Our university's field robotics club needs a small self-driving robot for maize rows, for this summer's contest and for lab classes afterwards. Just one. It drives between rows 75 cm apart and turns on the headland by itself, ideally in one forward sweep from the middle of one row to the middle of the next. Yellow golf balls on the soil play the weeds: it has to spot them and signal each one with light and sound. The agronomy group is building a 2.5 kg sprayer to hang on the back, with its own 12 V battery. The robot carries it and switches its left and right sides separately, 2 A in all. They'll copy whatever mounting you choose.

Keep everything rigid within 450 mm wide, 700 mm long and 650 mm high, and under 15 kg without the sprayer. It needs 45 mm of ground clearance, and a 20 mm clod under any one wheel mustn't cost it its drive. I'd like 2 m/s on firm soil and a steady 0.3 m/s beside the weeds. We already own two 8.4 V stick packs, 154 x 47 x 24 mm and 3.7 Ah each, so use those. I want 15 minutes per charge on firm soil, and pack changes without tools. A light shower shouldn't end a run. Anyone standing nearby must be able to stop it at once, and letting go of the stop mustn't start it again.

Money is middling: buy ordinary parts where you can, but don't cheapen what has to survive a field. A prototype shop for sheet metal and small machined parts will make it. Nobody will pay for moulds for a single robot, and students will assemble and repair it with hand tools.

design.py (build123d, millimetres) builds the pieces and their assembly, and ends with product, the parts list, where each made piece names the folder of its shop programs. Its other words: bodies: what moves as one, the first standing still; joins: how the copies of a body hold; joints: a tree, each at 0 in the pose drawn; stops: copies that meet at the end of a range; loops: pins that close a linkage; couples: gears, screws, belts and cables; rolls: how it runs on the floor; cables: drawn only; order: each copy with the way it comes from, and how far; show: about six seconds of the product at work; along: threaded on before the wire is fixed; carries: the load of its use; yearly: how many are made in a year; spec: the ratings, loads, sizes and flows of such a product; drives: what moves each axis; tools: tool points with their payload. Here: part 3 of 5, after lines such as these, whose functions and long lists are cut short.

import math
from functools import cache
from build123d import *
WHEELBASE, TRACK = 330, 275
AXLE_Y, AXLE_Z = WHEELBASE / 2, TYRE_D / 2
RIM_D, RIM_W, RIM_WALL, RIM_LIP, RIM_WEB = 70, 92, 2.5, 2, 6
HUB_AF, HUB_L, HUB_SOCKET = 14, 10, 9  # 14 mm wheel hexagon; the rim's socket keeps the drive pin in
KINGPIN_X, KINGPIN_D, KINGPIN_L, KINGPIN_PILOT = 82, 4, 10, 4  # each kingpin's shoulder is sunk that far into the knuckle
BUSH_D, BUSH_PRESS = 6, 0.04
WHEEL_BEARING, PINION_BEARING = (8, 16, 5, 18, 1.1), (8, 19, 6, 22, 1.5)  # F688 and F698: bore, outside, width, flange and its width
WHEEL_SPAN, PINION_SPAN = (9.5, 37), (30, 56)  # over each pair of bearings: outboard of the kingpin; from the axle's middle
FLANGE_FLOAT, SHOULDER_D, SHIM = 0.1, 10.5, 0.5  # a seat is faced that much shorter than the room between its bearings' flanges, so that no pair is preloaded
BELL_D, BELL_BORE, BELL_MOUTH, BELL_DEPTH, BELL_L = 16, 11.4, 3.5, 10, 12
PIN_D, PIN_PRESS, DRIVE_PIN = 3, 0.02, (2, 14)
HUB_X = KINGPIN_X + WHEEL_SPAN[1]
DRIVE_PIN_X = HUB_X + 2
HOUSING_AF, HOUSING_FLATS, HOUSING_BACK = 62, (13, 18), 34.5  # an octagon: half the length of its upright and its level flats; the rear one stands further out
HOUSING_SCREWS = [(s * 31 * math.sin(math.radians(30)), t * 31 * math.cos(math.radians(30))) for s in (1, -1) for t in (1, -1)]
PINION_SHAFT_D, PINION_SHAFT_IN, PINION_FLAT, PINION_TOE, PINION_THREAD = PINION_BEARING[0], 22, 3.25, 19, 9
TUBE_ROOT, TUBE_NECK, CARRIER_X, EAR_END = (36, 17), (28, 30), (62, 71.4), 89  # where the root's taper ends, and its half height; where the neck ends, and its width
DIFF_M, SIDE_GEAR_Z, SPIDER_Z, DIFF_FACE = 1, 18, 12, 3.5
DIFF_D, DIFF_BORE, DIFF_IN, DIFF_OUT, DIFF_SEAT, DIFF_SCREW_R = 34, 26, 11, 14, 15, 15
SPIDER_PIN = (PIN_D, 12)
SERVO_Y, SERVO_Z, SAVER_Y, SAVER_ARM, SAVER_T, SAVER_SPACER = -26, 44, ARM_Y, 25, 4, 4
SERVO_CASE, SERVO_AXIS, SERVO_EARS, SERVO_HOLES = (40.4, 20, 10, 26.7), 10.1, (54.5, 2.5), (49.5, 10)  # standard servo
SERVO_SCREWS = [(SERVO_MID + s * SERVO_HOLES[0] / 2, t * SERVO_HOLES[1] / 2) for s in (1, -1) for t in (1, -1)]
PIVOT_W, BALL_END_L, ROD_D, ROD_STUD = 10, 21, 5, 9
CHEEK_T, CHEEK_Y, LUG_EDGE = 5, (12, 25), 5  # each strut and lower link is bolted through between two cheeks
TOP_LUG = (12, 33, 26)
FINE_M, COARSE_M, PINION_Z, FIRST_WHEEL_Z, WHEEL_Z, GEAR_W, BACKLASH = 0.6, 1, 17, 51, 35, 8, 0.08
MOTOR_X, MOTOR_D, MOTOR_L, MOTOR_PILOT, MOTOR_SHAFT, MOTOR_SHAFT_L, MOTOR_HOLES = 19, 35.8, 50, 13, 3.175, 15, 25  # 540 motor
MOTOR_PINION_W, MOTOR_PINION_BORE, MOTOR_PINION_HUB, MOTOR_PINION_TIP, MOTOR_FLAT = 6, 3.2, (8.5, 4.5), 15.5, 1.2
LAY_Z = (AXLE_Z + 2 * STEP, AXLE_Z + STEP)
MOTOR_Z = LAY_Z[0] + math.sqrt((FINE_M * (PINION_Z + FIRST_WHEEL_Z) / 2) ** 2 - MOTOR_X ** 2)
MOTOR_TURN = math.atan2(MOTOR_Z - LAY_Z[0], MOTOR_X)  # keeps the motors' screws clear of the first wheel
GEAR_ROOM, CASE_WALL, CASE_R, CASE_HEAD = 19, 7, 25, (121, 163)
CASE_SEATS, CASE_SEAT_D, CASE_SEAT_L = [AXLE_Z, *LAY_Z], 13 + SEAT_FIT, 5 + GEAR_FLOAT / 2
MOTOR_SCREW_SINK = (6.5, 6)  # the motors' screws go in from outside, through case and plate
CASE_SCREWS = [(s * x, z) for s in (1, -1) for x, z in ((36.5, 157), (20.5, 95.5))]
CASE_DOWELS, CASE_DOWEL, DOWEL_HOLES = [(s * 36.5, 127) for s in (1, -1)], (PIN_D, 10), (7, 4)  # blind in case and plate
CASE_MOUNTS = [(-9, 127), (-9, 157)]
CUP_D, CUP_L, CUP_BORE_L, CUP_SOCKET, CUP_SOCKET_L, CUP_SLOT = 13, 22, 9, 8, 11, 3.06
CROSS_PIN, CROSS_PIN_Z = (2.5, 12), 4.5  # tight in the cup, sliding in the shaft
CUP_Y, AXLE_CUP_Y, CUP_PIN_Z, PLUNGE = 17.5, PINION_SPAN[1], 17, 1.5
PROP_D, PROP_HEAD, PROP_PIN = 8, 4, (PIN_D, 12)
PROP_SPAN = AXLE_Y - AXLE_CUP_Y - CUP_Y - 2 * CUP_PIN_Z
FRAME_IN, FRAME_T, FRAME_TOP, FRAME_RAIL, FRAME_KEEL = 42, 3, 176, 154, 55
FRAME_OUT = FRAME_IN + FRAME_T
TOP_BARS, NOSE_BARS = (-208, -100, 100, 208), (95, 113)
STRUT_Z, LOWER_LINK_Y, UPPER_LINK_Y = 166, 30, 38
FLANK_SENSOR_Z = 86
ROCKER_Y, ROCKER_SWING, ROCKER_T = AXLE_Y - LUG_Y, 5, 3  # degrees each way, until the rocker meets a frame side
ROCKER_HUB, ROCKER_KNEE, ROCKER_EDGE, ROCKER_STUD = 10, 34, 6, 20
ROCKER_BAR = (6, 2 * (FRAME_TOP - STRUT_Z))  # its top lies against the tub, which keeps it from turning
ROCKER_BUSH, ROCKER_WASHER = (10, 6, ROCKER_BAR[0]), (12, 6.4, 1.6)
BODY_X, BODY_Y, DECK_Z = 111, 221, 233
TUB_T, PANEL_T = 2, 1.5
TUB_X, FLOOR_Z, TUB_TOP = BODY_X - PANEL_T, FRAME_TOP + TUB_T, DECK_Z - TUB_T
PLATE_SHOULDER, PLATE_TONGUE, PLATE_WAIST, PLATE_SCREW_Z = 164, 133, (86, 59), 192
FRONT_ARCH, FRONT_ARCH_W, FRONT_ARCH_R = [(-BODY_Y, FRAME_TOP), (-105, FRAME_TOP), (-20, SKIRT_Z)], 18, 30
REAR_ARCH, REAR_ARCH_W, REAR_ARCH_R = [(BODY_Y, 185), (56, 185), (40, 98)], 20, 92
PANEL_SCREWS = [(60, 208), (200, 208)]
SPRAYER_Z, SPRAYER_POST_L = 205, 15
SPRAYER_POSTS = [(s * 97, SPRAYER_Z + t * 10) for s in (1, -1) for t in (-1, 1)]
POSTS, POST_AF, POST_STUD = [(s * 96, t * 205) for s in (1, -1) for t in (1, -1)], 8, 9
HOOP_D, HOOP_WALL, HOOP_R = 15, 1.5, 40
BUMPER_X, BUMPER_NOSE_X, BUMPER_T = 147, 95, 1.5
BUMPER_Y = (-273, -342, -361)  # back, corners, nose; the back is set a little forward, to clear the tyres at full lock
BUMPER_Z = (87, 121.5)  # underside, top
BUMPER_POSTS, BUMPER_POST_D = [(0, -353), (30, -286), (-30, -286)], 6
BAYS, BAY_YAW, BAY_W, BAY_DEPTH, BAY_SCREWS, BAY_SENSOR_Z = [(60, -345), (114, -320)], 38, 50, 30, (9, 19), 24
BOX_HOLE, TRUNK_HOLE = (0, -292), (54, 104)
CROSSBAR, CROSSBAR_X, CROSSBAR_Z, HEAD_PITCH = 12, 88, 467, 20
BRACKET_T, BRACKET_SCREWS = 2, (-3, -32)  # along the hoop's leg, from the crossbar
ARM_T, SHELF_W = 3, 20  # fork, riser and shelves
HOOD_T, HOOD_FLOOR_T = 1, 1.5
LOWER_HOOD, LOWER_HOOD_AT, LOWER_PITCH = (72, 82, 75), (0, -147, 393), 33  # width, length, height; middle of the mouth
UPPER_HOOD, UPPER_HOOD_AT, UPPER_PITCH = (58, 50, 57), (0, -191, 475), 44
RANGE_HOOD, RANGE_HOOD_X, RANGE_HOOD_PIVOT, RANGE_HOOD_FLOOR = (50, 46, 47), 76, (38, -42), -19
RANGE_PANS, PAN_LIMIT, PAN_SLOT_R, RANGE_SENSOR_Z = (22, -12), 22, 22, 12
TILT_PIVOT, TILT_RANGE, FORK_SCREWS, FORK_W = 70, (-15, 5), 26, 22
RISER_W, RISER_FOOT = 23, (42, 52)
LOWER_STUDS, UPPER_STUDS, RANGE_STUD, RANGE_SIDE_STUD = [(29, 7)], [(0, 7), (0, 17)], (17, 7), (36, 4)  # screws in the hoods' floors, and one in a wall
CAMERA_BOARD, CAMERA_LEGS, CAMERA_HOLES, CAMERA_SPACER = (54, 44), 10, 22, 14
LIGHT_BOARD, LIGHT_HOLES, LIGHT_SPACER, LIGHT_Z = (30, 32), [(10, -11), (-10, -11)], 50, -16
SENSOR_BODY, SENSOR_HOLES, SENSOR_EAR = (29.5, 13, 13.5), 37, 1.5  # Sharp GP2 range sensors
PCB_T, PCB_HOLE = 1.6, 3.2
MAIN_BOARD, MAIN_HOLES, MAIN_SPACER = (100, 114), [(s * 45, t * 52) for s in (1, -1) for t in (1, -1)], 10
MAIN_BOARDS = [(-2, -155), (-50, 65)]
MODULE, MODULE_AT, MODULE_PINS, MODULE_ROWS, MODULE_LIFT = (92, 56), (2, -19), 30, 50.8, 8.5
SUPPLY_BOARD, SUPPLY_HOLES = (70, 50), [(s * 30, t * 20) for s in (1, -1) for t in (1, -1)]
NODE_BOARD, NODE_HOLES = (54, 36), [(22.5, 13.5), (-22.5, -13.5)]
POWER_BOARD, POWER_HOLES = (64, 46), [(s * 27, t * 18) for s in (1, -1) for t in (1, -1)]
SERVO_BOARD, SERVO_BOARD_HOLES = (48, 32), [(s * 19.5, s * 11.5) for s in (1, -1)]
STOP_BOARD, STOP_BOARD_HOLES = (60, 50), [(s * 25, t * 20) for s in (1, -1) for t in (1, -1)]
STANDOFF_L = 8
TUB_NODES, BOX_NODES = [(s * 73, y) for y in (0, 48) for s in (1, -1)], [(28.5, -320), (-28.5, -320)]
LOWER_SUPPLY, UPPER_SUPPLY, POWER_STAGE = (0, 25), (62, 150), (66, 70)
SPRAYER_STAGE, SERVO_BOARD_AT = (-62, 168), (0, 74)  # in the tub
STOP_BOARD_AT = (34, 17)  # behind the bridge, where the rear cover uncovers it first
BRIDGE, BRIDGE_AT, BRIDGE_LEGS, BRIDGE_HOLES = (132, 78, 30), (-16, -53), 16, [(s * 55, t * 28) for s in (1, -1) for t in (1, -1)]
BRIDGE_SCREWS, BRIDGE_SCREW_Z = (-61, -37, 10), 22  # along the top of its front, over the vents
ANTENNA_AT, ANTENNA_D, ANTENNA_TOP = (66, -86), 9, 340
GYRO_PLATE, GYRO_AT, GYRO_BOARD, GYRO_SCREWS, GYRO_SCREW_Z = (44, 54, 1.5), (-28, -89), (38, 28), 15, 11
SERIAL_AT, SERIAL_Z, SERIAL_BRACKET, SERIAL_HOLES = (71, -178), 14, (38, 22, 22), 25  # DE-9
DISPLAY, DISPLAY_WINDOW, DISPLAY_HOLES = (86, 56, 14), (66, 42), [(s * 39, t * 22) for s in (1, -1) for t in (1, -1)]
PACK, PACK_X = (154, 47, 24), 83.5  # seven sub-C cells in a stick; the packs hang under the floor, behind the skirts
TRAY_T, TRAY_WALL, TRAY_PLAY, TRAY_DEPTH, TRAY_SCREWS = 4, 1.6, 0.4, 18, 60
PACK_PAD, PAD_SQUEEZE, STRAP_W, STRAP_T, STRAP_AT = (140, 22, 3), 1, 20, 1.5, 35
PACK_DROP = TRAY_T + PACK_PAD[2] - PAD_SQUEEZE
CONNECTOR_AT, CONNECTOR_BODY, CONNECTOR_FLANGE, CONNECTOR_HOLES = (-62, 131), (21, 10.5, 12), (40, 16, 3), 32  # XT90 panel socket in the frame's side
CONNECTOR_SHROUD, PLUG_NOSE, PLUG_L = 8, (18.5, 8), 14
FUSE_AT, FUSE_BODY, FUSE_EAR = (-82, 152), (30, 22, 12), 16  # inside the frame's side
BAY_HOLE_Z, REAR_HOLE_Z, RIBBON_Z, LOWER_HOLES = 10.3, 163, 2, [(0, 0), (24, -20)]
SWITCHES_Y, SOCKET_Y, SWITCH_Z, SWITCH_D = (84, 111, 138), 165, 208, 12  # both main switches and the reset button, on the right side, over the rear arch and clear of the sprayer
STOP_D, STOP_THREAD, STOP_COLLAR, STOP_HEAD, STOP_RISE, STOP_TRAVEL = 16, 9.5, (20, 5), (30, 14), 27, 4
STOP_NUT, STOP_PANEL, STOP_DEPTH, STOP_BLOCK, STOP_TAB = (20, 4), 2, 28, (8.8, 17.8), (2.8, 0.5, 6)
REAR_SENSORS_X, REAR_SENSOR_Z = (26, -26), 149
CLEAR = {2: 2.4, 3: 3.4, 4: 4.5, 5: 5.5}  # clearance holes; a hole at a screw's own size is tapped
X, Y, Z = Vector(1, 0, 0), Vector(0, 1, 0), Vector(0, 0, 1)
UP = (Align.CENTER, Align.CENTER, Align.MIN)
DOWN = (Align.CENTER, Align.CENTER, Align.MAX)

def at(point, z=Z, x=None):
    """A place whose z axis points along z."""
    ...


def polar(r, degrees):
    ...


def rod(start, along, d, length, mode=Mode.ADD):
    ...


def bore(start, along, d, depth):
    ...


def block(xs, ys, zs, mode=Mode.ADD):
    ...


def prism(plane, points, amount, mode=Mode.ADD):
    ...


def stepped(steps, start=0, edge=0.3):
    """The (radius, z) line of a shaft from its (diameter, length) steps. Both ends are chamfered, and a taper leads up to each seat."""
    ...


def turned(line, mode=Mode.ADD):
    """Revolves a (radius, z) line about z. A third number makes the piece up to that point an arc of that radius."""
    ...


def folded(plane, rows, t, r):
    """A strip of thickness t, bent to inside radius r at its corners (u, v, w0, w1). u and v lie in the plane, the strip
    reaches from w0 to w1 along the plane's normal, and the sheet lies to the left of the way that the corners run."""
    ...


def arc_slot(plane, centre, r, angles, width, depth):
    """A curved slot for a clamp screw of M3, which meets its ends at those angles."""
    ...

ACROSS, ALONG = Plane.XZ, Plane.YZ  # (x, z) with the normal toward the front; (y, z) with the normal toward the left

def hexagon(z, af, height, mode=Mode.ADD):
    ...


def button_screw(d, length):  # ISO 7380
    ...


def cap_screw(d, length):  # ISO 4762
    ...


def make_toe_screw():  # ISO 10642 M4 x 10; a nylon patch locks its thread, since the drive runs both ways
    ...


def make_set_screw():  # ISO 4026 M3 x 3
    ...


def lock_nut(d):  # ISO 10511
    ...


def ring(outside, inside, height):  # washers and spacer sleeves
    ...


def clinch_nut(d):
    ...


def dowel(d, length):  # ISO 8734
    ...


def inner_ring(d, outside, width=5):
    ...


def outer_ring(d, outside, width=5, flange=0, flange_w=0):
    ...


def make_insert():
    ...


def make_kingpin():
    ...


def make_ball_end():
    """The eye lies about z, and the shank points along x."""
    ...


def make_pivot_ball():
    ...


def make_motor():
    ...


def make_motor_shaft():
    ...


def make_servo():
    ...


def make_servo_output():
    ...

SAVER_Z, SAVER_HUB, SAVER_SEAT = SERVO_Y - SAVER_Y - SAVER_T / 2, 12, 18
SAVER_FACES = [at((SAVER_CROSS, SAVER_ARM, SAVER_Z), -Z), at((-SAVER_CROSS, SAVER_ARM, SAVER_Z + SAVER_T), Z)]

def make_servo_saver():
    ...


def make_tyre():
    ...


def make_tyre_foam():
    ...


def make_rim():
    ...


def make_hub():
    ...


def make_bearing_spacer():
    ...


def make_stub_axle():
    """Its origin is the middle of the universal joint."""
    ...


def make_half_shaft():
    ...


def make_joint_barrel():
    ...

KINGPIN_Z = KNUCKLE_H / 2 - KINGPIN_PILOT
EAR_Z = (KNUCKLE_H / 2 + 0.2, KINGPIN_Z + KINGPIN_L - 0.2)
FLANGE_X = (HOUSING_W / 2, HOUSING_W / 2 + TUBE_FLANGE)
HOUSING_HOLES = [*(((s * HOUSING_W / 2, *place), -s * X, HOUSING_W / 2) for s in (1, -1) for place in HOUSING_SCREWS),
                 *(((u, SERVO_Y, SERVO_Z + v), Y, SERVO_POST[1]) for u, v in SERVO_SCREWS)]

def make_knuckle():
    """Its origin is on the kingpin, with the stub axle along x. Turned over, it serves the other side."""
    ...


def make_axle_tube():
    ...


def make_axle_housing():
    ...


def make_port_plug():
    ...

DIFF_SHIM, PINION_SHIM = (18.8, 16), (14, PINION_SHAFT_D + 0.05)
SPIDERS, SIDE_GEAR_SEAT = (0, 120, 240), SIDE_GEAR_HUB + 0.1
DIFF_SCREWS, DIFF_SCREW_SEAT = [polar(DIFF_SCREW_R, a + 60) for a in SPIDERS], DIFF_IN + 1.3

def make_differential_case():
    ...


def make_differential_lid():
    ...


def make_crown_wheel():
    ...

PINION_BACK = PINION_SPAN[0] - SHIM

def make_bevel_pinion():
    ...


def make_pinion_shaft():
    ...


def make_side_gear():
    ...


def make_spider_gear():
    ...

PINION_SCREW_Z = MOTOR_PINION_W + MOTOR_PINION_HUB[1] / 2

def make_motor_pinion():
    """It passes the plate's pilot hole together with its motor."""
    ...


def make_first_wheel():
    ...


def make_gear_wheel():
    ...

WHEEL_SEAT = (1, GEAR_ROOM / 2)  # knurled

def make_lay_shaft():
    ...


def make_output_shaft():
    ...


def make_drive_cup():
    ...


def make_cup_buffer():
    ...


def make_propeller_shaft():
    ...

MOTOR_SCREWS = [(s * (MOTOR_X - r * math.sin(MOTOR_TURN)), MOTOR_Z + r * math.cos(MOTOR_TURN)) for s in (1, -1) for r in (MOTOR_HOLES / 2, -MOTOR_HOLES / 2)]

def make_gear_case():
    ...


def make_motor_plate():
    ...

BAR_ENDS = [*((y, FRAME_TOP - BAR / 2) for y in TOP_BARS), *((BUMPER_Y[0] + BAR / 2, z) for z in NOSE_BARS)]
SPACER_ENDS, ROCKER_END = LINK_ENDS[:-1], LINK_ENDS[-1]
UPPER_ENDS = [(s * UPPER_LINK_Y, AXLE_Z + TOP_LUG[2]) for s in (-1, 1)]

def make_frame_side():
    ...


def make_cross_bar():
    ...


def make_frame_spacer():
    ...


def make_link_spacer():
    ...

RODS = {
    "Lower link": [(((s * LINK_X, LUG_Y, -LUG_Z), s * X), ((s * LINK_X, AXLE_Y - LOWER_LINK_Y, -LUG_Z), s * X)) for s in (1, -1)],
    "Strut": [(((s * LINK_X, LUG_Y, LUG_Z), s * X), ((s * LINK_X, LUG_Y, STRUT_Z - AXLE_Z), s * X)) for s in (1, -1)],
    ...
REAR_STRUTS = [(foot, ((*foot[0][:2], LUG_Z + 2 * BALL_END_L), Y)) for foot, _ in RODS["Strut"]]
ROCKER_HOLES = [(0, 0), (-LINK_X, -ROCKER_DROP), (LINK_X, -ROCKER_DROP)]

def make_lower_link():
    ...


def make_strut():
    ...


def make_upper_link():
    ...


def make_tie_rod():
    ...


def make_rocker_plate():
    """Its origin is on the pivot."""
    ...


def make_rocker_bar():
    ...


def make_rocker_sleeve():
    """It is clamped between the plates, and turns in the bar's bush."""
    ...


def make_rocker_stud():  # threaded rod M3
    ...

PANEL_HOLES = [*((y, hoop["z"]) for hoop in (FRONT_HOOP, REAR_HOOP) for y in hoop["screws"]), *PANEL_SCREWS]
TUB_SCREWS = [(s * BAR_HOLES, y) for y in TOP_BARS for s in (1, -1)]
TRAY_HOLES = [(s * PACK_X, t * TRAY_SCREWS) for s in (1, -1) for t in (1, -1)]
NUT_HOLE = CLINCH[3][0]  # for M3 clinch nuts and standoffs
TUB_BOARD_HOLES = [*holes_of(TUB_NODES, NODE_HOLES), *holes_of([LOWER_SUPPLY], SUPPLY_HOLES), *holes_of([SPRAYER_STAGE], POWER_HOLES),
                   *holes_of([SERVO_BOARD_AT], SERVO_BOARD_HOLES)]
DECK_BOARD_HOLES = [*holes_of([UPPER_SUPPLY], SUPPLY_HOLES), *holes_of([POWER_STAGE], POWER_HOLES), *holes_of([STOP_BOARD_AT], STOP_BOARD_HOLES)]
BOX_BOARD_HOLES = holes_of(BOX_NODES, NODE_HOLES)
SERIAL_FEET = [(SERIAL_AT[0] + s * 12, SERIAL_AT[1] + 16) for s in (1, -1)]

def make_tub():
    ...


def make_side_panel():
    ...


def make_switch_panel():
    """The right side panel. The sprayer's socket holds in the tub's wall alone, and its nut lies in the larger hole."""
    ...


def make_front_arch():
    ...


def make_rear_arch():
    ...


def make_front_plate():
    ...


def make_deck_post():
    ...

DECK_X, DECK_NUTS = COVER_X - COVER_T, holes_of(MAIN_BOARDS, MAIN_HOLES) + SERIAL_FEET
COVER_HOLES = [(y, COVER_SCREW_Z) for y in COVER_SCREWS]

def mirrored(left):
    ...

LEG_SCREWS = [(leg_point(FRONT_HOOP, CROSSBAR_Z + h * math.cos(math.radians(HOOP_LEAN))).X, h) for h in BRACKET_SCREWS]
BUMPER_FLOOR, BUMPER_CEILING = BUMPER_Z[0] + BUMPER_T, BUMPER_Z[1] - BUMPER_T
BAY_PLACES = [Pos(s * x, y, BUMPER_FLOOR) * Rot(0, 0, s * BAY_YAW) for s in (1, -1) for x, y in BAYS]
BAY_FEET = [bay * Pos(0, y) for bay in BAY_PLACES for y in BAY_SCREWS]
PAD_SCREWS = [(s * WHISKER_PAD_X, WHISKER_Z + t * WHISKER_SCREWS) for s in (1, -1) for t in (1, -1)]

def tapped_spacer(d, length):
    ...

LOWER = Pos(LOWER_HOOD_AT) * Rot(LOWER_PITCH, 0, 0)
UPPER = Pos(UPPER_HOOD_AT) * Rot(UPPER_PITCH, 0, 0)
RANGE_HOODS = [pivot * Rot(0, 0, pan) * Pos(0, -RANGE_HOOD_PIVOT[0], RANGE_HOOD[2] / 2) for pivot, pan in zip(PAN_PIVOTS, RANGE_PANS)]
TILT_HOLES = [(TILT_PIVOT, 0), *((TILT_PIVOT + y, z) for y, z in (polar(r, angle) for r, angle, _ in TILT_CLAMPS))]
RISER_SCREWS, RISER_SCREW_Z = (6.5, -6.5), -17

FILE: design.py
def make_sensor_shelf():
    y, z, pivot = -CROSSBAR / 2, RANGE_HOOD_FLOOR - ARM_T, RANGE_HOOD_PIVOT[1]
    with BuildPart() as shelf:
        folded(ALONG, [(u, v, -SHELF_W / 2, SHELF_W / 2) for u, v in ((y - 12, z), (y, z), (y, CROSSBAR / 2 + 1))], ARM_T, ARM_T)
        front = pivot - PAN_SLOT_R - 6
        prism(Plane.XY.offset(z), [(SHELF_W / 2, y - 12), (-SHELF_W / 2, y - 12), (-15, front + 8), (-15, front, 4), (15, front, 4), (15, front + 8)], ARM_T)
        arc_slot(Plane.XY.offset(z), (0, pivot), PAN_SLOT_R, (-90 - PAN_LIMIT, -90 + PAN_LIMIT), CLEAR[3], ARM_T)
        bore((0, pivot, z), Z, 3.2, ARM_T)
        bore((0, y, 0), -Y, CLEAR[4], ARM_T)
    return shelf.part


def make_crossbar():
    with BuildPart() as bar:
        Box(2 * CROSSBAR_X, CROSSBAR, CROSSBAR)
        for s in (1, -1):
            bore((s * CROSSBAR_X, 0, 0), -s * X, 5, 9)
            bore((s * RANGE_HOOD_X, -CROSSBAR / 2, 0), Y, 4, CROSSBAR)
            bore((s * FORK_SCREWS, 0, -CROSSBAR / 2), Z, 4, CROSSBAR)
    return bar.part


def make_left_head_bracket():
    y, low, high = -HOOP_D / 2 - BRACKET_T, BRACKET_SCREWS[1] - 8, 7
    with BuildPart() as bracket:
        folded(Plane.XY, [(u, v, low, high) for u, v in ((CROSSBAR_X, 8), (CROSSBAR_X, y), (LEG_SCREWS[1][0] + 5, y))], BRACKET_T, BRACKET_T)
        bore((CROSSBAR_X, 0, 0), X, CLEAR[5], BRACKET_T)
        for x, h in LEG_SCREWS:
            bore((x, y, h), Y, CLEAR[3], BRACKET_T)
    return bracket.part


def make_right_head_bracket():
    return mirrored(make_left_head_bracket())


# ================================================================ boards and what carries them
def bare_board(size, holes):
    with BuildPart() as board:
        Box(*size, PCB_T, align=UP)
        for place in holes:
            bore((*place, 0), Z, PCB_HOLE, PCB_T)
    return board.part


def make_main_board():
    return bare_board(MAIN_BOARD, MAIN_HOLES)


def make_supply_board():
    return bare_board(SUPPLY_BOARD, SUPPLY_HOLES)


def make_node_board():
    return bare_board(NODE_BOARD, NODE_HOLES)


def make_power_board():
    return bare_board(POWER_BOARD, POWER_HOLES)


def make_servo_board():
    return bare_board(SERVO_BOARD, SERVO_BOARD_HOLES)


def make_stop_board():
    return bare_board(STOP_BOARD, STOP_BOARD_HOLES)


def make_gyro_board():
    return bare_board(GYRO_BOARD, [])


def make_light_board():
    return bare_board(LIGHT_BOARD, LIGHT_HOLES)


def make_light_spacer():
    return tapped_spacer(BUMPER_POST_D, LIGHT_SPACER)


def make_gyro_plate():
    with BuildPart() as plate:
        Box(*GYRO_PLATE, align=(Align.CENTER, Align.MIN, Align.MIN))
        for s in (1, -1):
            bore((s * GYRO_SCREWS, GYRO_SCREW_Z - 2, 0), Z, CLEAR[3], GYRO_PLATE[2])
    return plate.part


def angle_bracket(width, foot, height):
    folded(ALONG, [(u, v, -width / 2, width / 2) for u, v in ((0, height), (0, 0), (foot, 0))], PANEL_T, PANEL_T)


def make_gyro_bracket():
    with BuildPart() as bracket:
        angle_bracket(GYRO_PLATE[0], 18, 17)
        for s in (1, -1):
            bore((s * GYRO_SCREWS, 0, GYRO_SCREW_Z), Y, NUT_HOLE, PANEL_T)
            bore((s * GYRO_SCREWS, GYRO_SCREW_Z, 0), Z, CLEAR[3], PANEL_T)
    return bracket.part


def make_serial_bracket():
    with BuildPart() as bracket:
        angle_bracket(*SERIAL_BRACKET)
        prism(ACROSS, [(s * 9.5, SERIAL_Z + t * 5.5, 2) for s, t in ((1, 1), (-1, 1), (-1, -1), (1, -1))], -PANEL_T, Mode.SUBTRACT)
        for s, (x, y) in zip((1, -1), SERIAL_FEET):
            bore((s * SERIAL_HOLES / 2, 0, SERIAL_Z), Y, CLEAR[3], PANEL_T)
            bore((x - SERIAL_AT[0], y - SERIAL_AT[1], 0), Z, CLEAR[3], PANEL_T)
    return bracket.part


def make_battery_tray():
    """Its back lies against the tub's floor. Each strap runs through a channel there, and through a gap in both walls."""
    length, width = (size + 2 * TRAY_PLAY for size in PACK[:2])
    with BuildPart() as tray:
        with BuildSketch():
            RectangleRounded(length + 2 * TRAY_WALL, width + 2 * TRAY_WALL, 3)
        extrude(amount=TRAY_DEPTH)
        with BuildSketch(Plane.XY.offset(TRAY_T)):
            RectangleRounded(length, width, 1.5)
        extrude(amount=TRAY_DEPTH, mode=Mode.SUBTRACT)
        for s in (1, -1):
            xs = (s * STRAP_AT - STRAP_W / 2 - 1, s * STRAP_AT + STRAP_W / 2 + 1)
            block(xs, (-width, width), (0, STRAP_T + 0.3), Mode.SUBTRACT)
            for t in (1, -1):
                block(xs, (t * PACK[1] / 2, t * width), (0, TRAY_DEPTH), Mode.SUBTRACT)
            bore((s * TRAY_SCREWS, 0, 0), Z, CLEAR[3], TRAY_T)
            bore((s * TRAY_SCREWS, 0, TRAY_T / 2), Z, 6.5, TRAY_T)
    return tray.part


# ================================================================ bought electrics; each stands on z = 0
def make_battery():
    with BuildPart() as pack:
        with BuildSketch(ALONG):
            with Locations((0, PACK[2] / 2)):
                SlotOverall(*PACK[1:])
        extrude(amount=PACK[0] / 2, both=True)
        fillet(pack.faces().filter_by(Axis.X).edges(), 2)
    return pack.part


def make_battery_pad():
    with BuildPart() as pad:
        Box(*PACK_PAD, align=UP)
    return pad.part


def make_battery_strap():
    def loop(grow):
        y, top, bottom, r = PACK[1] / 2 + grow, STRAP_T + 0.3 - grow, PACK_DROP + PACK[2] + grow, PACK[2] / 2 + grow
        return [(y, top), (y, bottom, r), (-y, bottom, r), (-y, top)]

    with BuildPart() as strap:
        prism(ALONG.offset(-STRAP_W / 2), loop(STRAP_T), STRAP_W)
        prism(ALONG.offset(-STRAP_W / 2), loop(0), STRAP_W, Mode.SUBTRACT)
    return strap.part


def make_battery_connector():
    with BuildPart() as socket:
        with BuildSketch():
            RectangleRounded(*CONNECTOR_FLANGE[:2], 3)
        extrude(amount=CONNECTOR_FLANGE[2])
        Box(*CONNECTOR_BODY, align=DOWN)
        with Locations((0, 0, CONNECTOR_FLANGE[2])):
            Box(*CONNECTOR_BODY[:2], CONNECTOR_SHROUD, align=UP)
            Box(*PLUG_NOSE, CONNECTOR_SHROUD, align=UP, mode=Mode.SUBTRACT)
        for s in (1, -1):
            bore((s * CONNECTOR_HOLES / 2, 0, 0), Z, 3.2, CONNECTOR_FLANGE[2])
    return socket.part


def make_battery_plug():
    with BuildPart() as plug:
        Box(*CONNECTOR_BODY[:2], PLUG_L, align=UP)
        fillet(plug.edges().filter_by(Axis.Z), 1.5)
        Box(*PLUG_NOSE, CONNECTOR_SHROUD - 0.5, align=DOWN)
    return plug.part


def make_fuse_holder():
    with BuildPart() as holder:
        Box(*FUSE_BODY, align=UP)
        fillet(holder.edges().filter_by(Axis.Z), 2)
        prism(Plane.XY, [(5, 0), (5, FUSE_EAR + 4.5, 4), (-5, FUSE_EAR + 4.5, 4), (-5, 0)], 3)
        bore((0, FUSE_EAR, 0), Z, CLEAR[3], 3)
    return holder.part


def make_range_sensor():
    w, h, depth = SENSOR_BODY
    with BuildPart() as sensor:
        Box(w, h, depth - 6, align=UP)
        Box(w - 1, h - 4.5, depth - 1, align=UP)
        with BuildSketch():
            SlotCenterToCenter(SENSOR_HOLES, 7.5)
        extrude(amount=SENSOR_EAR)
        block((-5, 5), (-h / 2 - 4, -h / 2), (1, 6))  # plug
        for s in (1, -1):
            rod((s * 10, 0, 0), Z, 7, depth)  # lenses
            bore((s * SENSOR_HOLES / 2, 0, 0), Z, 3.2, SENSOR_EAR)
    return sensor.part


LENS_FOOT, LENS_THREAD = Vector(0, 8, CAMERA_LEGS + 10 + PCB_T), 12  # S-mount, M12 x 0.5


def make_camera():
    with BuildPart() as camera:
        with Locations((0, 0, CAMERA_LEGS)):
            Box(*CAMERA_BOARD, PCB_T, align=UP)
        block((-16, 16), (-12, 20), (CAMERA_LEGS + PCB_T, CAMERA_LEGS + 10))
        block((-7, 7), (-3, 7), (3, CAMERA_LEGS))  # plug
        with Locations((0, 0, CAMERA_LEGS + 10)):
            Box(40, 42, PCB_T, align=UP)  # the image sensor's board
        for s in (1, -1):
            rod((s * CAMERA_HOLES, 0, 0), Z, 6, CAMERA_LEGS)
            bore((s * CAMERA_HOLES, 0, 0), Z, 3, 7)
        with Locations(LENS_FOOT):
            Box(20, 20, 4, align=UP)
        rod(LENS_FOOT, Z, 17, 12)
        bore(LENS_FOOT + Z * 4, Z, LENS_THREAD, 8)
    return camera.part


def make_camera_lens():
    with BuildPart() as lens:
        turned(stepped([(LENS_THREAD, 6), (14, 10)], 6))
        bore((0, 0, 22), -Z, 9, 1.5)
    return lens.part


def make_ground_sensor():
    with BuildPart() as sensor:
        block((-18, 18), (0, 24), (NOSE_BARS[0] - 8, NOSE_BARS[1] + 6))
        rod((0, 12, NOSE_BARS[0] - 8), -Z, 16, 20)
        for z in NOSE_BARS:
            bore((0, 0, z), Y, 3, 8)
    return sensor.part


JACK = at((-58, 14, MODULE_LIFT + PCB_T + 6.5), -X, -Y)


def make_module():
    with BuildPart() as module:
        with Locations((0, 0, MODULE_LIFT)):
            Box(*MODULE, PCB_T, align=UP)
        with Locations((0, MODULE_ROWS / 2), (0, -MODULE_ROWS / 2)):
            Box(MODULE_PINS * 2.54, 2.5, MODULE_LIFT, align=UP)  # sockets, 2.54 pitch
            with GridLocations(2.54, 1, MODULE_PINS, 1):
                with Locations((0, 0, MODULE_LIFT + PCB_T)):
                    Box(0.8, 0.8, 1.5, align=UP)
        for x, y, size in ((0, 2, (24, 24, 3)), (-24, 6, (14, 12, 2)), (27, 6, (12, 18, 2)), (-34, -12, (16, 12, 10)), (26, -14, (10, 5, 5)), (10, -18, (4, 10, 13))):
            with Locations((x, y, MODULE_LIFT + PCB_T)):
                Box(*size, align=UP)
        with Locations(JACK):
            Box(16, 13, 22, align=DOWN)
            Box(11.9, 8.2, 14, align=DOWN, mode=Mode.SUBTRACT)  # RJ45 jack
            block((-2, 2), (0, 5), (-5, -2), Mode.SUBTRACT)
    return module.part


def make_network_plug():
    with BuildPart() as plug:
        Box(14, 13, 16, align=UP)
        fillet(plug.edges().filter_by(Axis.Z), 1.5)
        Box(11.8, 8.1, 14, align=DOWN)  # RJ45
        prism(ALONG.offset(-1.6), [(4, -2), (4.6, -2), (4, -5)], 3.2)  # latch
    return plug.part


BRIDGE_TOP, BRIDGE_FRONT = DECK_Z + BRIDGE_LEGS + BRIDGE[2], [(x, -BRIDGE[1] / 2, BRIDGE_SCREW_Z) for x in BRIDGE_SCREWS]
GYRO_FEET = [(GYRO_AT[0] + s * GYRO_SCREWS - BRIDGE_AT[0], GYRO_AT[1] + GYRO_SCREW_Z - BRIDGE_AT[1]) for s in (1, -1)]


def make_bridge():
    x, y = ANTENNA_AT[0] - BRIDGE_AT[0], ANTENNA_AT[1] - BRIDGE_AT[1]
    top = ANTENNA_TOP - DECK_Z - BRIDGE_LEGS - ANTENNA_D / 2
    with BuildPart() as bridge:
        Box(*BRIDGE, align=UP)
        fillet(bridge.edges().filter_by(Axis.Z), 3)
        with Locations((0, -BRIDGE[1] / 2, 2)):
            with GridLocations(6, 1, 20, 1):
                Box(2, 2, BRIDGE_SCREW_Z - 6, align=UP, mode=Mode.SUBTRACT)  # vents
        for place in BRIDGE_FRONT:
            bore(place, Y, 3, 7)
        rod((0, y, 10), X, 8, x)
        with Locations((x, y, 0)):
            add(antenna(top))
        for place in BRIDGE_HOLES:
            bore((*place, 0), Z, 3, 9)
        for place in GYRO_FEET:
            bore((*place, BRIDGE[2]), -Z, 3, 8)
    return bridge.part


def antenna(top):
    with BuildPart() as part:
        turned([(5.5, 3), (5.5, 30), (ANTENNA_D / 2, 34), (ANTENNA_D / 2, top), (1, top + 4.4, ANTENNA_D / 2)])
    return part.part


def make_serial_plug():
    with BuildPart() as plug:
        with BuildSketch():
            RectangleRounded(31, 12.5, 1)
        extrude(amount=1)
        prism(Plane.XY, [(9.6, 4.5, 2.5), (-9.6, 4.5, 2.5), (-8, -4.5, 2.5), (8, -4.5, 2.5)], 7)
        prism(Plane.XY.offset(2), [(9, 4, 2), (-9, 4, 2), (-7.6, -4, 2), (7.6, -4, 2)], 5, Mode.SUBTRACT)
        block((-8.5, 8.5), (-4.5, 4.5), (-6, 0))
        for count, y in ((5, 1.4), (4, -1.4)):
            with Locations((0, y, 2)):
                with GridLocations(2.77, 1, count, 1):
                    Cylinder(0.5, 4.5, align=UP)
        for s in (1, -1):
            bore((s * SERIAL_HOLES / 2, 0, 0), Z, 3.1, 1)
    return plug.part


def make_display():
    with BuildPart() as display:
        Box(*DISPLAY[:2], 7, align=DOWN)
        block((-34, 34), (-20, 20), (-DISPLAY[2], -7))
        for place in DISPLAY_HOLES:
            bore((*place, 0), -Z, 3, 6)
    return display.part


def make_speed_controller():
    with BuildPart() as controller:
        Box(36, 46, 16, align=UP)
        with Locations((0, 0, 16)):
            with GridLocations(4, 1, 8, 1):
                Box(1.5, 30, 10, align=UP)
    return controller.part


def cased(*size):
    with BuildPart() as unit:
        Box(*size, align=UP)
        fillet(unit.edges().filter_by(Axis.Z), 2)
    return unit.part


def make_flash_lamp():
    with BuildPart() as lamp:
        turned([(17, 0), (17, 8), (14, 8), (14, 24), (2, 37.8, 14)])
    return lamp.part


def make_horn():
    with BuildPart() as horn:
        turned(stepped([(30, 16)], 0, 1))
        bore((0, 0, 16), -Z, 5, 3)
    return horn.part


def make_main_switch():
    with BuildPart() as switch:
        turned(stepped([(SWITCH_D - 2, 12), (SWITCH_D, 12), (SWITCH_D + 3, 2), (SWITCH_D - 3, 4)], -24, 0.8))
    return switch.part


def make_reset_button():
    with BuildPart() as button:
        turned(stepped([(SWITCH_D - 2, 12), (SWITCH_D, 12), (SWITCH_D + 3, 2)], -24, 0.8))
        bore((0, 0, 2), -Z, SWITCH_D - 3, 0.5)  # its face lies below the rim, where no leaf presses it
    return button.part


def panel_nut(d, af, height):
    with BuildPart() as nut:
        hexagon(0, af, height)
        bore((0, 0, 0), Z, d, height)
    return nut.part


def make_stop_body():
    with BuildPart() as body:
        Cylinder(STOP_COLLAR[0] / 2, STOP_COLLAR[1], align=UP)
        fillet(body.edges().group_by(Axis.Z)[-1], 1.2)
        Cylinder(STOP_D / 2, STOP_THREAD, align=DOWN)
        bore((0, 0, STOP_COLLAR[1]), -Z, 0.82 * STOP_D + 0.3, STOP_TRAVEL + 1)  # the head's stem slides here
    return body.part


def make_stop_button():
    (d, height), arrows = STOP_HEAD, 0.19 * STOP_HEAD[0]
    with BuildPart() as button:
        rod((0, 0, STOP_RISE), -Z, d, height)
        fillet(button.edges().group_by(Axis.Z)[-1], height / 2)
        fillet(button.edges().group_by(Axis.Z)[0], 1.5)
        rod((0, 0, STOP_COLLAR[1] - 0.8), Z, 0.82 * STOP_D, STOP_RISE - STOP_COLLAR[1] - 2)
        with BuildSketch(Plane.XY.offset(STOP_RISE)):  # arrows that show the way to turn
            for a in (0, 120, 240):
                SlotArc(CenterArc((0, 0), arrows, a, 60), 0.035 * d)
                with Locations(Pos(polar(arrows, a)) * Rot(0, 0, a + 30)):
                    RegularPolygon(0.07 * d, 3)
        extrude(amount=-0.7, mode=Mode.SUBTRACT)
    return button.part


def make_stop_nut():
    d, height = STOP_NUT
    with BuildPart() as nut:
        with Locations((0, 0, -STOP_PANEL)):
            Cylinder(d / 2, height, align=DOWN)
            with PolarLocations(d / 2, 12):
                Cylinder(1, height, align=DOWN, mode=Mode.SUBTRACT)
        bore((0, 0, -STOP_PANEL), -Z, STOP_D, height)
    return nut.part


def make_stop_contacts():
    width, length = STOP_BLOCK
    with BuildPart() as contacts:
        with Locations((0, 0, -STOP_THREAD)):
            Box(STOP_COLLAR[0], STOP_COLLAR[0], 6, align=DOWN)
        fillet(contacts.edges().filter_by(Axis.Z), 2)
        with Locations((0, 0, -STOP_DEPTH)):
            with GridLocations(width, 0, 2, 1):
                Box(width - 0.3, length, STOP_DEPTH - STOP_THREAD - 6, align=UP)
            with GridLocations(width, length - 1.6 * STOP_TAB[0], 2, 2):
                Box(*STOP_TAB, align=DOWN)
    return contacts.part


def make_sprayer_socket():  # GX12; its flange lies behind the panel
    with BuildPart() as socket:
        turned(stepped([(SWITCH_D, 4.5), (15, 2), (SWITCH_D, 9.5)], -6.5))
        bore((0, 0, 9.5), -Z, 9.6, 8)
        with Locations((0, 0, -10)):
            with PolarLocations(2.7, 4, 45):
                Cylinder(0.5, 17, align=UP)
    return socket.part


def make_sprayer_post():
    with BuildPart() as post:
        hexagon(0, 7, SPRAYER_POST_L)
        rod((0, 0, 0), -Z, 4, 6)
        bore((0, 0, SPRAYER_POST_L), -Z, 4, 8)
    return post.part


def grommet(hole, inside, t):
    with BuildPart() as part:
        turned(stepped([(hole + 1.6, 0.9), (hole, t), (hole + 3, 1.5)], -t - 0.9, 0.5))
        bore((0, 0, 2), -Z, inside, 6)
    return part.part


# ================================================================ places
AXLES = [Pos(0, -AXLE_Y, AXLE_Z), Pos(0, AXLE_Y, AXLE_Z) * Rot(0, 0, 180)]  # front, rear
CORNERS = [axle * side for axle in AXLES for side in (Location(), Rot(0, 180, 0))]  # front left, front right, rear right, rear left
SHAFTS = [corner * at((0, 0, 0), X, Y) for corner in CORNERS]  # z runs out along each half shaft
KNUCKLES = [corner * Pos(KINGPIN_X, 0, 0) for corner in CORNERS]
SERVOS = [axle * at((0, SERVO_Y, SERVO_Z), -Y, -X) for axle in AXLES]
PINIONS = [axle * at((0, 0, 0), Y, -X) for axle in AXLES]
SPIDER_PLACES = [shaft * Rot(0, 0, a) * Rot(0, 90, 0) for shaft in SHAFTS[::2] for a in SPIDERS]
GEARBOX = at((0, GEAR_ROOM / 2, 0), Y, -X)
GEAR_SHAFTS = [at((0, 0, z), way, -Z) for z, way in zip(CASE_SEATS, (Y, Y, -Y))]  # output, first and second lay shaft
MOTORS = [at((s * MOTOR_X, GEAR_ROOM / 2 + CASE_WALL, MOTOR_Z), -Y, Z) * Rot(0, 0, s * math.degrees(MOTOR_TURN)) for s in (1, -1)]
MESH = math.degrees(math.atan2(MOTOR_X, LAY_Z[0] - MOTOR_Z)) * (1 + FIRST_WHEEL_Z / PINION_Z)  # puts the motor pinions in mesh
MOTOR_SHAFTS = [motor * Rot(0, 0, 180 + s * (MESH - math.degrees(MOTOR_TURN))) for motor, s in zip(MOTORS, (1, -1))]
MOTOR_PINIONS = [shaft * at((0, 0, MOTOR_PINION_TIP), -Z, X) for shaft in MOTOR_SHAFTS]
CUPS = [at((0, s * CUP_Y, AXLE_Z), s * Y, -Z) for s in (-1, 1)] + [pinion * Pos(0, 0, AXLE_CUP_Y) * Rot(0, 0, 90) for pinion in PINIONS]
PROPS = [at((0, s * (CUP_Y + CUP_PIN_Z + PROP_SPAN / 2), AXLE_Z), Y, Z) for s in (-1, 1)]
GEAR_BEARINGS = [at((0, s * GEAR_ROOM / 2, z), s * Y) for s in (-1, 1) for z in CASE_SEATS]
PINION_BEARINGS = [pinion * place for pinion in PINIONS for place in (Pos(0, 0, PINION_SPAN[0]), at((0, 0, PINION_SPAN[1]), -Z))]
WHEEL_BEARINGS = [shaft * place for shaft in SHAFTS for place in (Pos(0, 0, KINGPIN_X + WHEEL_SPAN[0]), at((0, 0, HUB_X), -Z))]
TYRES = [at((corner * Pos(TRACK / 2, 0, 0)).position, X, -Z) for corner in CORNERS]
FITTED_RODS = {name: [(axle, pair) for axle, pairs in zip(AXLES, (ends, REAR_STRUTS if name == "Strut" else ends)) for pair in pairs] for name, ends in RODS.items()}
ROD_ENDS = [(axle, Vector(a), axis, (Vector(b) - Vector(a)).normalized()) for fitted in FITTED_RODS.values() for axle, pair in fitted
            for (a, axis), (b, _) in (pair, pair[::-1])]
ROCKER = at((0, ROCKER_Y, STRUT_Z), -Y, X)
ROCKER_BOLTS = [ROCKER * Pos(*place, PIVOT_W / 2 + ROCKER_T) for place in ROCKER_HOLES]
MAINS = [Pos(x, y, DECK_Z + MAIN_SPACER) for x, y in MAIN_BOARDS]
NETWORK = MAINS[0] * Pos(*MODULE_AT, PCB_T) * JACK
SUPPLIES = [Pos(*LOWER_SUPPLY, FRAME_TOP + STANDOFF_L), Pos(*UPPER_SUPPLY, TUB_TOP + STANDOFF_L)]
NODES = [Pos(x, y, z + STANDOFF_L) for boards, z in ((TUB_NODES, FRAME_TOP), (BOX_NODES, BUMPER_CEILING)) for x, y in boards]
POWERS = [Pos(*POWER_STAGE, TUB_TOP + STANDOFF_L), Pos(*SPRAYER_STAGE, FRAME_TOP + STANDOFF_L)]
SERVO_HUB, STOP_LATCH = Pos(*SERVO_BOARD_AT, FRAME_TOP + STANDOFF_L), Pos(*STOP_BOARD_AT, TUB_TOP + STANDOFF_L)
BOARD_FEET = [Pos(x, y, z) for holes, z in ((TUB_BOARD_HOLES, FRAME_TOP), (DECK_BOARD_HOLES, TUB_TOP), (BOX_BOARD_HOLES, BUMPER_CEILING)) for x, y in holes]
PACKS = [at((s * PACK_X, 0, FRAME_TOP), -Z, Y) for s in (1, -1)]  # drive, logic
CONNECTORS = [at((s * FRAME_OUT, *CONNECTOR_AT), s * X, Y) for s in (1, -1)]
PLUGS = [socket * Pos(0, 0, CONNECTOR_FLANGE[2] + CONNECTOR_SHROUD) for socket in CONNECTORS]

FUSES = [at((s * FRAME_IN, *FUSE_AT), -s * X, -s * Y) for s in (1, -1)]
SWITCHES, SOCKET = [at((-BODY_X, y, SWITCH_Z), -X) for y in SWITCHES_Y], at((TUB_T - TUB_X, SOCKET_Y, SWITCH_Z), -X)
GYRO_STAND = at((*GYRO_AT, BRIDGE_TOP + 2), -Y, X)
GYRO = GYRO_STAND * Pos(0, 31, GYRO_PLATE[2])
LOWER_WALL, UPPER_WALL = (place * at((0, size[1] - HOOD_FLOOR_T, 0), -Y, X) for place, size in ((LOWER, LOWER_HOOD), (UPPER, UPPER_HOOD)))
CAMERAS, CAMERA_FEET = [LOWER_WALL * Pos(0, 0, CAMERA_SPACER), UPPER_WALL], [Pos(s * CAMERA_HOLES, 0, 0) for s in (1, -1)]
LIGHT = LOWER_WALL * Pos(0, LIGHT_Z, LIGHT_SPACER)
SERIAL = at((*SERIAL_AT, DECK_Z + SERIAL_Z), -Y, X)
SENSORS = [*(bay * at((0, BAY_DEPTH - BUMPER_T, BAY_SENSOR_Z), -Y, X) for bay in BAY_PLACES),
           *(place * at((0, RANGE_HOOD[1] - HOOD_FLOOR_T, RANGE_SENSOR_Z), -Y, X) for place in RANGE_HOODS),
           *(at((s * FRAME_OUT, 0, FLANK_SENSOR_Z), s * X, -s * Y) for s in (1, -1)),
           *(at((x, BODY_Y + PANEL_T, REAR_SENSOR_Z), Y, X) for x in REAR_SENSORS_X)]
FLIP = Rot(180, 0, 0)
SENSOR_EARS = [sensor * Pos(s * SENSOR_HOLES / 2, 0, 0) for sensor in SENSORS for s in (1, -1)]
GYRO_EARS, SERIAL_EARS = [GYRO_STAND * Pos(s * GYRO_SCREWS, GYRO_SCREW_Z - 2, 0) for s in (1, -1)], [SERIAL * Pos(s * SERIAL_HOLES / 2, 0, 0) for s in (1, -1)]
PAD_FEET = [at((x, BUMPER_Y[0] - BUMPER_T, z), -Y) for x, z in PAD_SCREWS]
PAN_SCREWS = [h * Pos(0, RANGE_HOOD_PIVOT[0] - r, -RANGE_HOOD[2] / 2 - ARM_T) * FLIP for h in RANGE_HOODS for r in (0, PAN_SLOT_R)]
SMALL_GROMMETS = [*(bay * at((0, BAY_DEPTH, BAY_HOLE_Z), Y) for bay in BAY_PLACES), at((TRUNK_HOLE[0], BUMPER_Y[0], TRUNK_HOLE[1]), Y),
                  *(LOWER * at((x, LOWER_HOOD[1], z), Y) for x, z in LOWER_HOLES), at((0, BODY_Y + PANEL_T, REAR_HOLE_Z), Y)]
LARGE_GROMMETS = [Pos(*BOX_HOLE, BUMPER_Z[1]), UPPER * at((0, UPPER_HOOD[1], RIBBON_Z), Y)]


def sides(x, places):
    """Places that look outward from both sides of the robot, the left ones first."""
    return [at((s * x, y, z), s * X) for s in (1, -1) for y, z in places]


def behind(places, t):
    """The same places on the far side of a sheet, looking away from it."""
    return [place * Pos(0, 0, -t) * FLIP for place in places]


# The screws in the hoods' sheets, as (place of the head, thickness): two in the upper hood, one in the lower, two in each range hood
HOOD_STUDS = [*((place * at((*p, -size[2] / 2), -Z), HOOD_FLOOR_T) for place, size, studs in ((UPPER, UPPER_HOOD, UPPER_STUDS), (LOWER, LOWER_HOOD, LOWER_STUDS)) for p in studs),
              *((place * stud, t) for place in RANGE_HOODS
                for stud, t in ((at((*RANGE_STUD, -RANGE_HOOD[2] / 2), -Z), HOOD_FLOOR_T), (at((-RANGE_HOOD[0] / 2, *RANGE_SIDE_STUD), -X), HOOD_T)))]

# No screw has its thread in thin sheet: these are the M3 clinch nuts, by the piece that they are pressed into
CLINCH_NUTS = {
    "Tub-1": [Pos(*p, FLOOR_Z) for p in TRAY_HOLES],
    "Deck-1": behind([Pos(*p, DECK_Z) for p in DECK_NUTS] + sides(DECK_X, COVER_HOLES), TUB_T),
    "Gyro bracket-1": behind(GYRO_EARS, PANEL_T),
    "Lower hood-1": behind([LOWER * p for p in sides(LOWER_HOOD[0] / 2, TILT_HOLES) + [Pos(0, y, LOWER_HOOD[2] / 2) for y in RISER_FOOT]], HOOD_T),
    "Upper hood floor-1": [UPPER_WALL * Pos(x, RISER_SCREW_Z, 0) for x in RISER_SCREWS],
    **{f"Range hood floor-{k + 1}": behind(PAN_SCREWS[2 * k:2 * k + 2], ARM_T + HOOD_FLOOR_T) + behind(SENSOR_EARS[2 * k + 8:2 * k + 10], HOOD_FLOOR_T) for k in range(2)},
    **{f"Sensor bay-{k + 1}": [p * Pos(0, 0, BUMPER_T) for p in BAY_FEET[2 * k:2 * k + 2]] + behind(SENSOR_EARS[2 * k:2 * k + 2], BUMPER_T) for k in range(4)},
    "Bumper floor-1": behind(PAD_FEET, BUMPER_T),
}


INSERTS = [axle * at(start, -along) for axle in AXLES for start, along, _ in HOUSING_HOLES]


def rods(name):
    return [axle * at((Vector(a) + Vector(b)) / 2, Vector(b) - Vector(a)) for axle, ((a, _), (b, _)) in FITTED_RODS[name]]


def pivot_screws(names, end):
    return [axle * at(Vector(pair[end][0]) + pair[end][1] * PIVOT_W / 2, pair[end][1]) for name in names for axle, pair in FITTED_RODS[name]]


# Struts and lower links are bolted through their cheeks, and both upper links of an axle share one bolt through its lug
CHEEK_BOLTS, LUG_BOLTS = [place * Pos(0, 0, CHEEK_T) for place in pivot_screws(["Lower link", "Strut"], 0)], pivot_screws(["Upper link"], 0)[::2]
PIVOT_NUTS = behind(CHEEK_BOLTS, PIVOT_W + 2 * CHEEK_T) + behind(LUG_BOLTS, 2 * (TOP_LUG[0] + PIVOT_W))


def copies(part, places, shift=Location()):
    return [place * shift * part for place in places]


if __name__ == "__main__":
    hoop_holes, panel_x = PANEL_HOLES[:4], TUB_X - TUB_T
    assembly = Compound(children=[
        *copies(make_frame_side(), [Pos(FRAME_IN, 0, 0), Pos(-FRAME_OUT, 0, 0)]),  # Frame side
        *copies(make_cross_bar(), [at((0, y, z), Z if y in TOP_BARS else -Y, X) for y, z in BAR_ENDS]),  # Cross bar
        *copies(button_screw(3, 10), sides(FRAME_OUT, BAR_ENDS)),  # Frame screw
        *copies(make_frame_spacer(), [at((-FRAME_IN, y, z), X) for y, z in SPACER_ENDS]),  # Frame spacer
        *copies(make_link_spacer(), [at((PIVOT_W - FRAME_IN, y, z), X) for y, z in UPPER_ENDS]),  # Link spacer
        GEARBOX * make_gear_case(),  # Gear case-1
        GEARBOX * make_motor_plate(),  # Motor plate-1
        *copies(dowel(*CASE_DOWEL), [GEARBOX * Pos(x, z, 0.5 - DOWEL_HOLES[0]) for x, z in CASE_DOWELS]),  # Case dowel
        *copies(cap_screw(3, 16), [GEARBOX * Pos(x, z, CASE_WALL) for x, z in CASE_SCREWS]),  # Case screw
        *copies(button_screw(3, 10), sides(FRAME_OUT, CASE_MOUNTS)),  # Gearbox screw
        *copies(make_motor(), MOTORS),  # Motor
        *copies(make_motor_shaft(), MOTOR_SHAFTS),  # Motor shaft
        *copies(cap_screw(3, 30), [GEARBOX * Pos(x, z, MOTOR_SCREW_SINK[1] - GEAR_ROOM - CASE_WALL) * FLIP for x, z in MOTOR_SCREWS]),  # Motor screw
        *copies(make_motor_pinion(), MOTOR_PINIONS),  # Motor pinion
        *copies(make_set_screw(), MOTOR_PINIONS, at((MOTOR_FLAT + 3, 0, PINION_SCREW_Z), X)),  # Pinion screw
        GEAR_SHAFTS[0] * make_output_shaft(),  # Output shaft-1
        *copies(make_lay_shaft(), GEAR_SHAFTS[1:]),  # Lay shaft
        GEAR_SHAFTS[1] * Pos(0, 0, WHEEL_SEAT[0]) * make_first_wheel(),  # First wheel-1
        *copies(make_gear_wheel(), GEAR_SHAFTS[::2], Pos(0, 0, WHEEL_SEAT[0])),  # Gear wheel
        *copies(inner_ring(6, 13), GEAR_BEARINGS),  # Gear bearing inner
        *copies(outer_ring(6, 13), GEAR_BEARINGS),  # Gear bearing outer
        *copies(make_drive_cup(), CUPS),  # Drive cup
        *copies(dowel(*CROSS_PIN), CUPS, at((-CROSS_PIN[1] / 2, 0, CROSS_PIN_Z), X)),  # Cup pin
        *copies(make_cup_buffer(), CUPS, Pos(0, 0, CUP_BORE_L - 0.5)),  # Cup buffer
        *copies(make_propeller_shaft(), PROPS),  # Propeller shaft
        *copies(dowel(*PROP_PIN), [p * at((0, -PROP_PIN[1] / 2, s * PROP_SPAN / 2), Y) for p in PROPS for s in (1, -1)]),  # Propeller pin
        *copies(make_axle_housing(), AXLES),  # Axle housing
        *copies(make_axle_tube(), CORNERS),  # Axle tube
        *copies(make_insert(), INSERTS),  # Housing insert
        *copies(make_port_plug(), AXLES, at((0, -HOUSING_AF / 2, 0), -Y)),  # Port plug
        *copies(cap_screw(3, 14), [c * at((FLANGE_X[1], *p), X) for c in CORNERS for p in HOUSING_SCREWS]),  # Housing screw
        *copies(make_pinion_shaft(), PINIONS),  # Pinion shaft
        *copies(make_bevel_pinion(), PINIONS),  # Bevel pinion
        *copies(make_toe_screw(), PINIONS, Pos(0, 0, PINION_TOE) * FLIP),  # Toe screw
        *copies(ring(*PINION_SHIM, SHIM), PINIONS, Pos(0, 0, PINION_BACK)),  # Pinion shim
        *copies(inner_ring(*PINION_BEARING[:3]), PINION_BEARINGS),  # Pinion bearing inner
        *copies(outer_ring(*PINION_BEARING), PINION_BEARINGS),  # Pinion bearing outer
        *copies(make_crown_wheel(), SHAFTS[::2]),  # Crown wheel
        *copies(make_differential_lid(), SHAFTS[::2]),  # Differential lid
        *copies(make_differential_case(), SHAFTS[1::2]),  # Differential case
        *copies(cap_screw(2, 8), [s * Pos(*p, DIFF_SCREW_SEAT) for s in SHAFTS[::2] for p in DIFF_SCREWS]),  # Crown screw
        *copies(make_side_gear(), SHAFTS),  # Side gear
        *copies(make_spider_gear(), SPIDER_PLACES, Rot(0, 0, 180 / SPIDER_Z)),  # Spider gear
        *copies(dowel(*SPIDER_PIN), SPIDER_PLACES, Pos(0, 0, DIFF_D / 2 - SPIDER_PIN[1] - 0.1)),  # Spider pin
        *copies(ring(*DIFF_SHIM, SHIM), SHAFTS, Pos(0, 0, DIFF_SEAT + 5)),  # Differential shim
        *copies(inner_ring(10, 19), SHAFTS, Pos(0, 0, DIFF_SEAT)),  # Differential bearing inner
        *copies(outer_ring(10, 19), SHAFTS, Pos(0, 0, DIFF_SEAT)),  # Differential bearing outer
        *copies(make_half_shaft(), SHAFTS),  # Half shaft
        *copies(inner_ring(8, 16), SHAFTS, Pos(0, 0, CARRIER_X[1] - 5)),  # Shaft bearing inner
        *copies(outer_ring(8, 16), SHAFTS, Pos(0, 0, CARRIER_X[1] - 5)),  # Shaft bearing outer
        *copies(make_joint_barrel(), SHAFTS, at((0, 0, KINGPIN_X), X, Y)),  # Joint barrel
        *copies(dowel(PIN_D, BELL_D), SHAFTS, at((0, -BELL_D / 2, KINGPIN_X), Y)),  # Joint pin
        *copies(make_stub_axle(), SHAFTS, Pos(0, 0, KINGPIN_X)),  # Stub axle
        *copies(make_knuckle(), KNUCKLES),  # Knuckle
        *copies(make_kingpin(), [c * at((KINGPIN_X, 0, s * KINGPIN_Z), s * Z) for c in CORNERS for s in (1, -1)]),  # Kingpin
        *copies(ring(BUSH_D, KINGPIN_D + 0.06, EAR_Z[1] - EAR_Z[0]), [c * at((KINGPIN_X, 0, s * EAR_Z[0]), s * Z) for c in CORNERS for s in (1, -1)]),  # Kingpin bush
        *copies(inner_ring(*WHEEL_BEARING[:3]), WHEEL_BEARINGS),  # Wheel bearing inner
        *copies(outer_ring(*WHEEL_BEARING), WHEEL_BEARINGS),  # Wheel bearing outer
        *copies(make_bearing_spacer(), WHEEL_BEARINGS[::2], Pos(0, 0, WHEEL_BEARING[2])),  # Bearing spacer
        *copies(dowel(*DRIVE_PIN), SHAFTS, at((0, -DRIVE_PIN[1] / 2, DRIVE_PIN_X), Y)),  # Drive pin
        *copies(make_hub(), SHAFTS, Pos(0, 0, HUB_X)),  # Hub
        *copies(make_rim(), SHAFTS, Pos(0, 0, TRACK / 2)),  # Rim
        *copies(make_tyre(), TYRES),  # Tyre
        *copies(make_tyre_foam(), TYRES),  # Tyre foam
        *copies(ring(9, 4.3, 0.8), SHAFTS, Pos(0, 0, HUB_X + HUB_L + RIM_WEB)),  # Wheel washer
        *copies(lock_nut(4), SHAFTS, Pos(0, 0, HUB_X + HUB_L + RIM_WEB + 0.8)),  # Wheel nut
        *copies(make_servo(), SERVOS),  # Servo
        *copies(make_servo_output(), SERVOS),  # Servo output
        *copies(button_screw(3, 10), [s * Pos(-x, y, SERVO_EARS[1]) for s in SERVOS for x, y in SERVO_SCREWS]),  # Servo screw
        *copies(make_servo_saver(), SERVOS),  # Servo saver
        *copies(button_screw(3, 8), SERVOS, Pos(0, 0, SAVER_SEAT)),  # Saver screw
        *copies(ring(6, 3.2, SAVER_SPACER), [servo * face for servo in SERVOS for face in SAVER_FACES]),  # Saver spacer
        *copies(button_screw(3, 18), pivot_screws(["Tie rod"], 0)),  # Saver bolt
        *copies(make_lower_link(), rods("Lower link")),  # Lower link
        *copies(make_strut(), rods("Strut")[:2]),  # Strut
        *copies(make_rocker_stud(), rods("Strut")[2:], Pos(0, 0, ROCKER_STUD / 2)),  # Rocker stud
        ROCKER * make_rocker_bar(),  # Rocker bar-1
        *copies(button_screw(3, 10), sides(FRAME_OUT, [ROCKER_END])),  # Rocker bar screw
        ROCKER * Pos(0, 0, -ROCKER_BAR[0] / 2) * ring(*ROCKER_BUSH),  # Rocker bush-1
        ROCKER * make_rocker_sleeve(),  # Rocker sleeve-1
        *copies(ring(*ROCKER_WASHER), [ROCKER, ROCKER * FLIP], Pos(0, 0, ROCKER_BAR[0] / 2)),  # Rocker washer
        *copies(make_rocker_plate(), [ROCKER * Pos(0, 0, z) for z in (PIVOT_W / 2, -PIVOT_W / 2 - ROCKER_T)]),  # Rocker plate
        *copies(button_screw(3, 22), ROCKER_BOLTS),  # Rocker bolt
        *copies(lock_nut(3), behind(ROCKER_BOLTS, PIVOT_W + 2 * ROCKER_T)),  # Rocker nut
        *copies(make_upper_link(), rods("Upper link")),  # Upper link
        *copies(make_tie_rod(), rods("Tie rod")),  # Tie rod
        *copies(make_ball_end(), [axle * at(p, axis - way * axis.dot(way), way) for axle, p, axis, way in ROD_ENDS]),  # Ball end
        *copies(make_pivot_ball(), [axle * at(p, axis) for axle, p, axis, way in ROD_ENDS]),  # Pivot ball
        *copies(cap_screw(3, 25), CHEEK_BOLTS),  # Axle pivot screw
        *copies(cap_screw(3, 50), LUG_BOLTS),  # Lug bolt
        *copies(lock_nut(3), PIVOT_NUTS),  # Pivot nut
        *copies(cap_screw(3, 20), pivot_screws(["Lower link", "Strut"], 1)[:6] + [p * Pos(0, 0, FRAME_T) for p in pivot_screws(["Upper link"], 1)]),  # Frame pivot screw
        *copies(cap_screw(3, 20), pivot_screws(["Tie rod"], 1)),  # Arm screw
        make_tub(),  # Tub-1
        *copies(button_screw(4, 8), [Pos(x, y, FLOOR_Z) for x, y in TUB_SCREWS]),  # Tub screw
        *copies(make_deck_post(), [Pos(x, y, FLOOR_Z) for x, y in POSTS]),  # Deck post
        *copies(lock_nut(4), [Pos(x, y, FRAME_TOP) for x, y in POSTS], FLIP),  # Post nut
        *copies(clinch_nut(3), [place for places in CLINCH_NUTS.values() for place in places]),  # Clinch nut
        *copies(clinch_nut(4), sides(panel_x, PANEL_HOLES) + [at((x, BODY_Y - TUB_T, z), Y) for x, z in SPRAYER_POSTS], FLIP),  # Tub nut
        at((0, TUB_T - BODY_Y, PLATE_SCREW_Z), Y) * clinch_nut(5),  # Plate nut-1
        Pos(TUB_X, 0, 0) * make_side_panel(),  # Side panel-1
        Pos(-BODY_X, 0, 0) * make_switch_panel(),  # Switch panel-1
        *copies(make_front_arch(), [Pos(BODY_X, 0, 0), Pos(-BODY_X - FRONT_ARCH_W, 0, 0)]),  # Front arch
        *copies(make_rear_arch(), [Pos(BODY_X, 0, 0), Pos(-BODY_X - REAR_ARCH_W, 0, 0)]),  # Rear arch
        *copies(button_screw(4, 6), sides(BODY_X, PANEL_SCREWS)),  # Panel screw
        Pos(0, -BODY_Y, 0) * make_front_plate(),  # Front plate-1
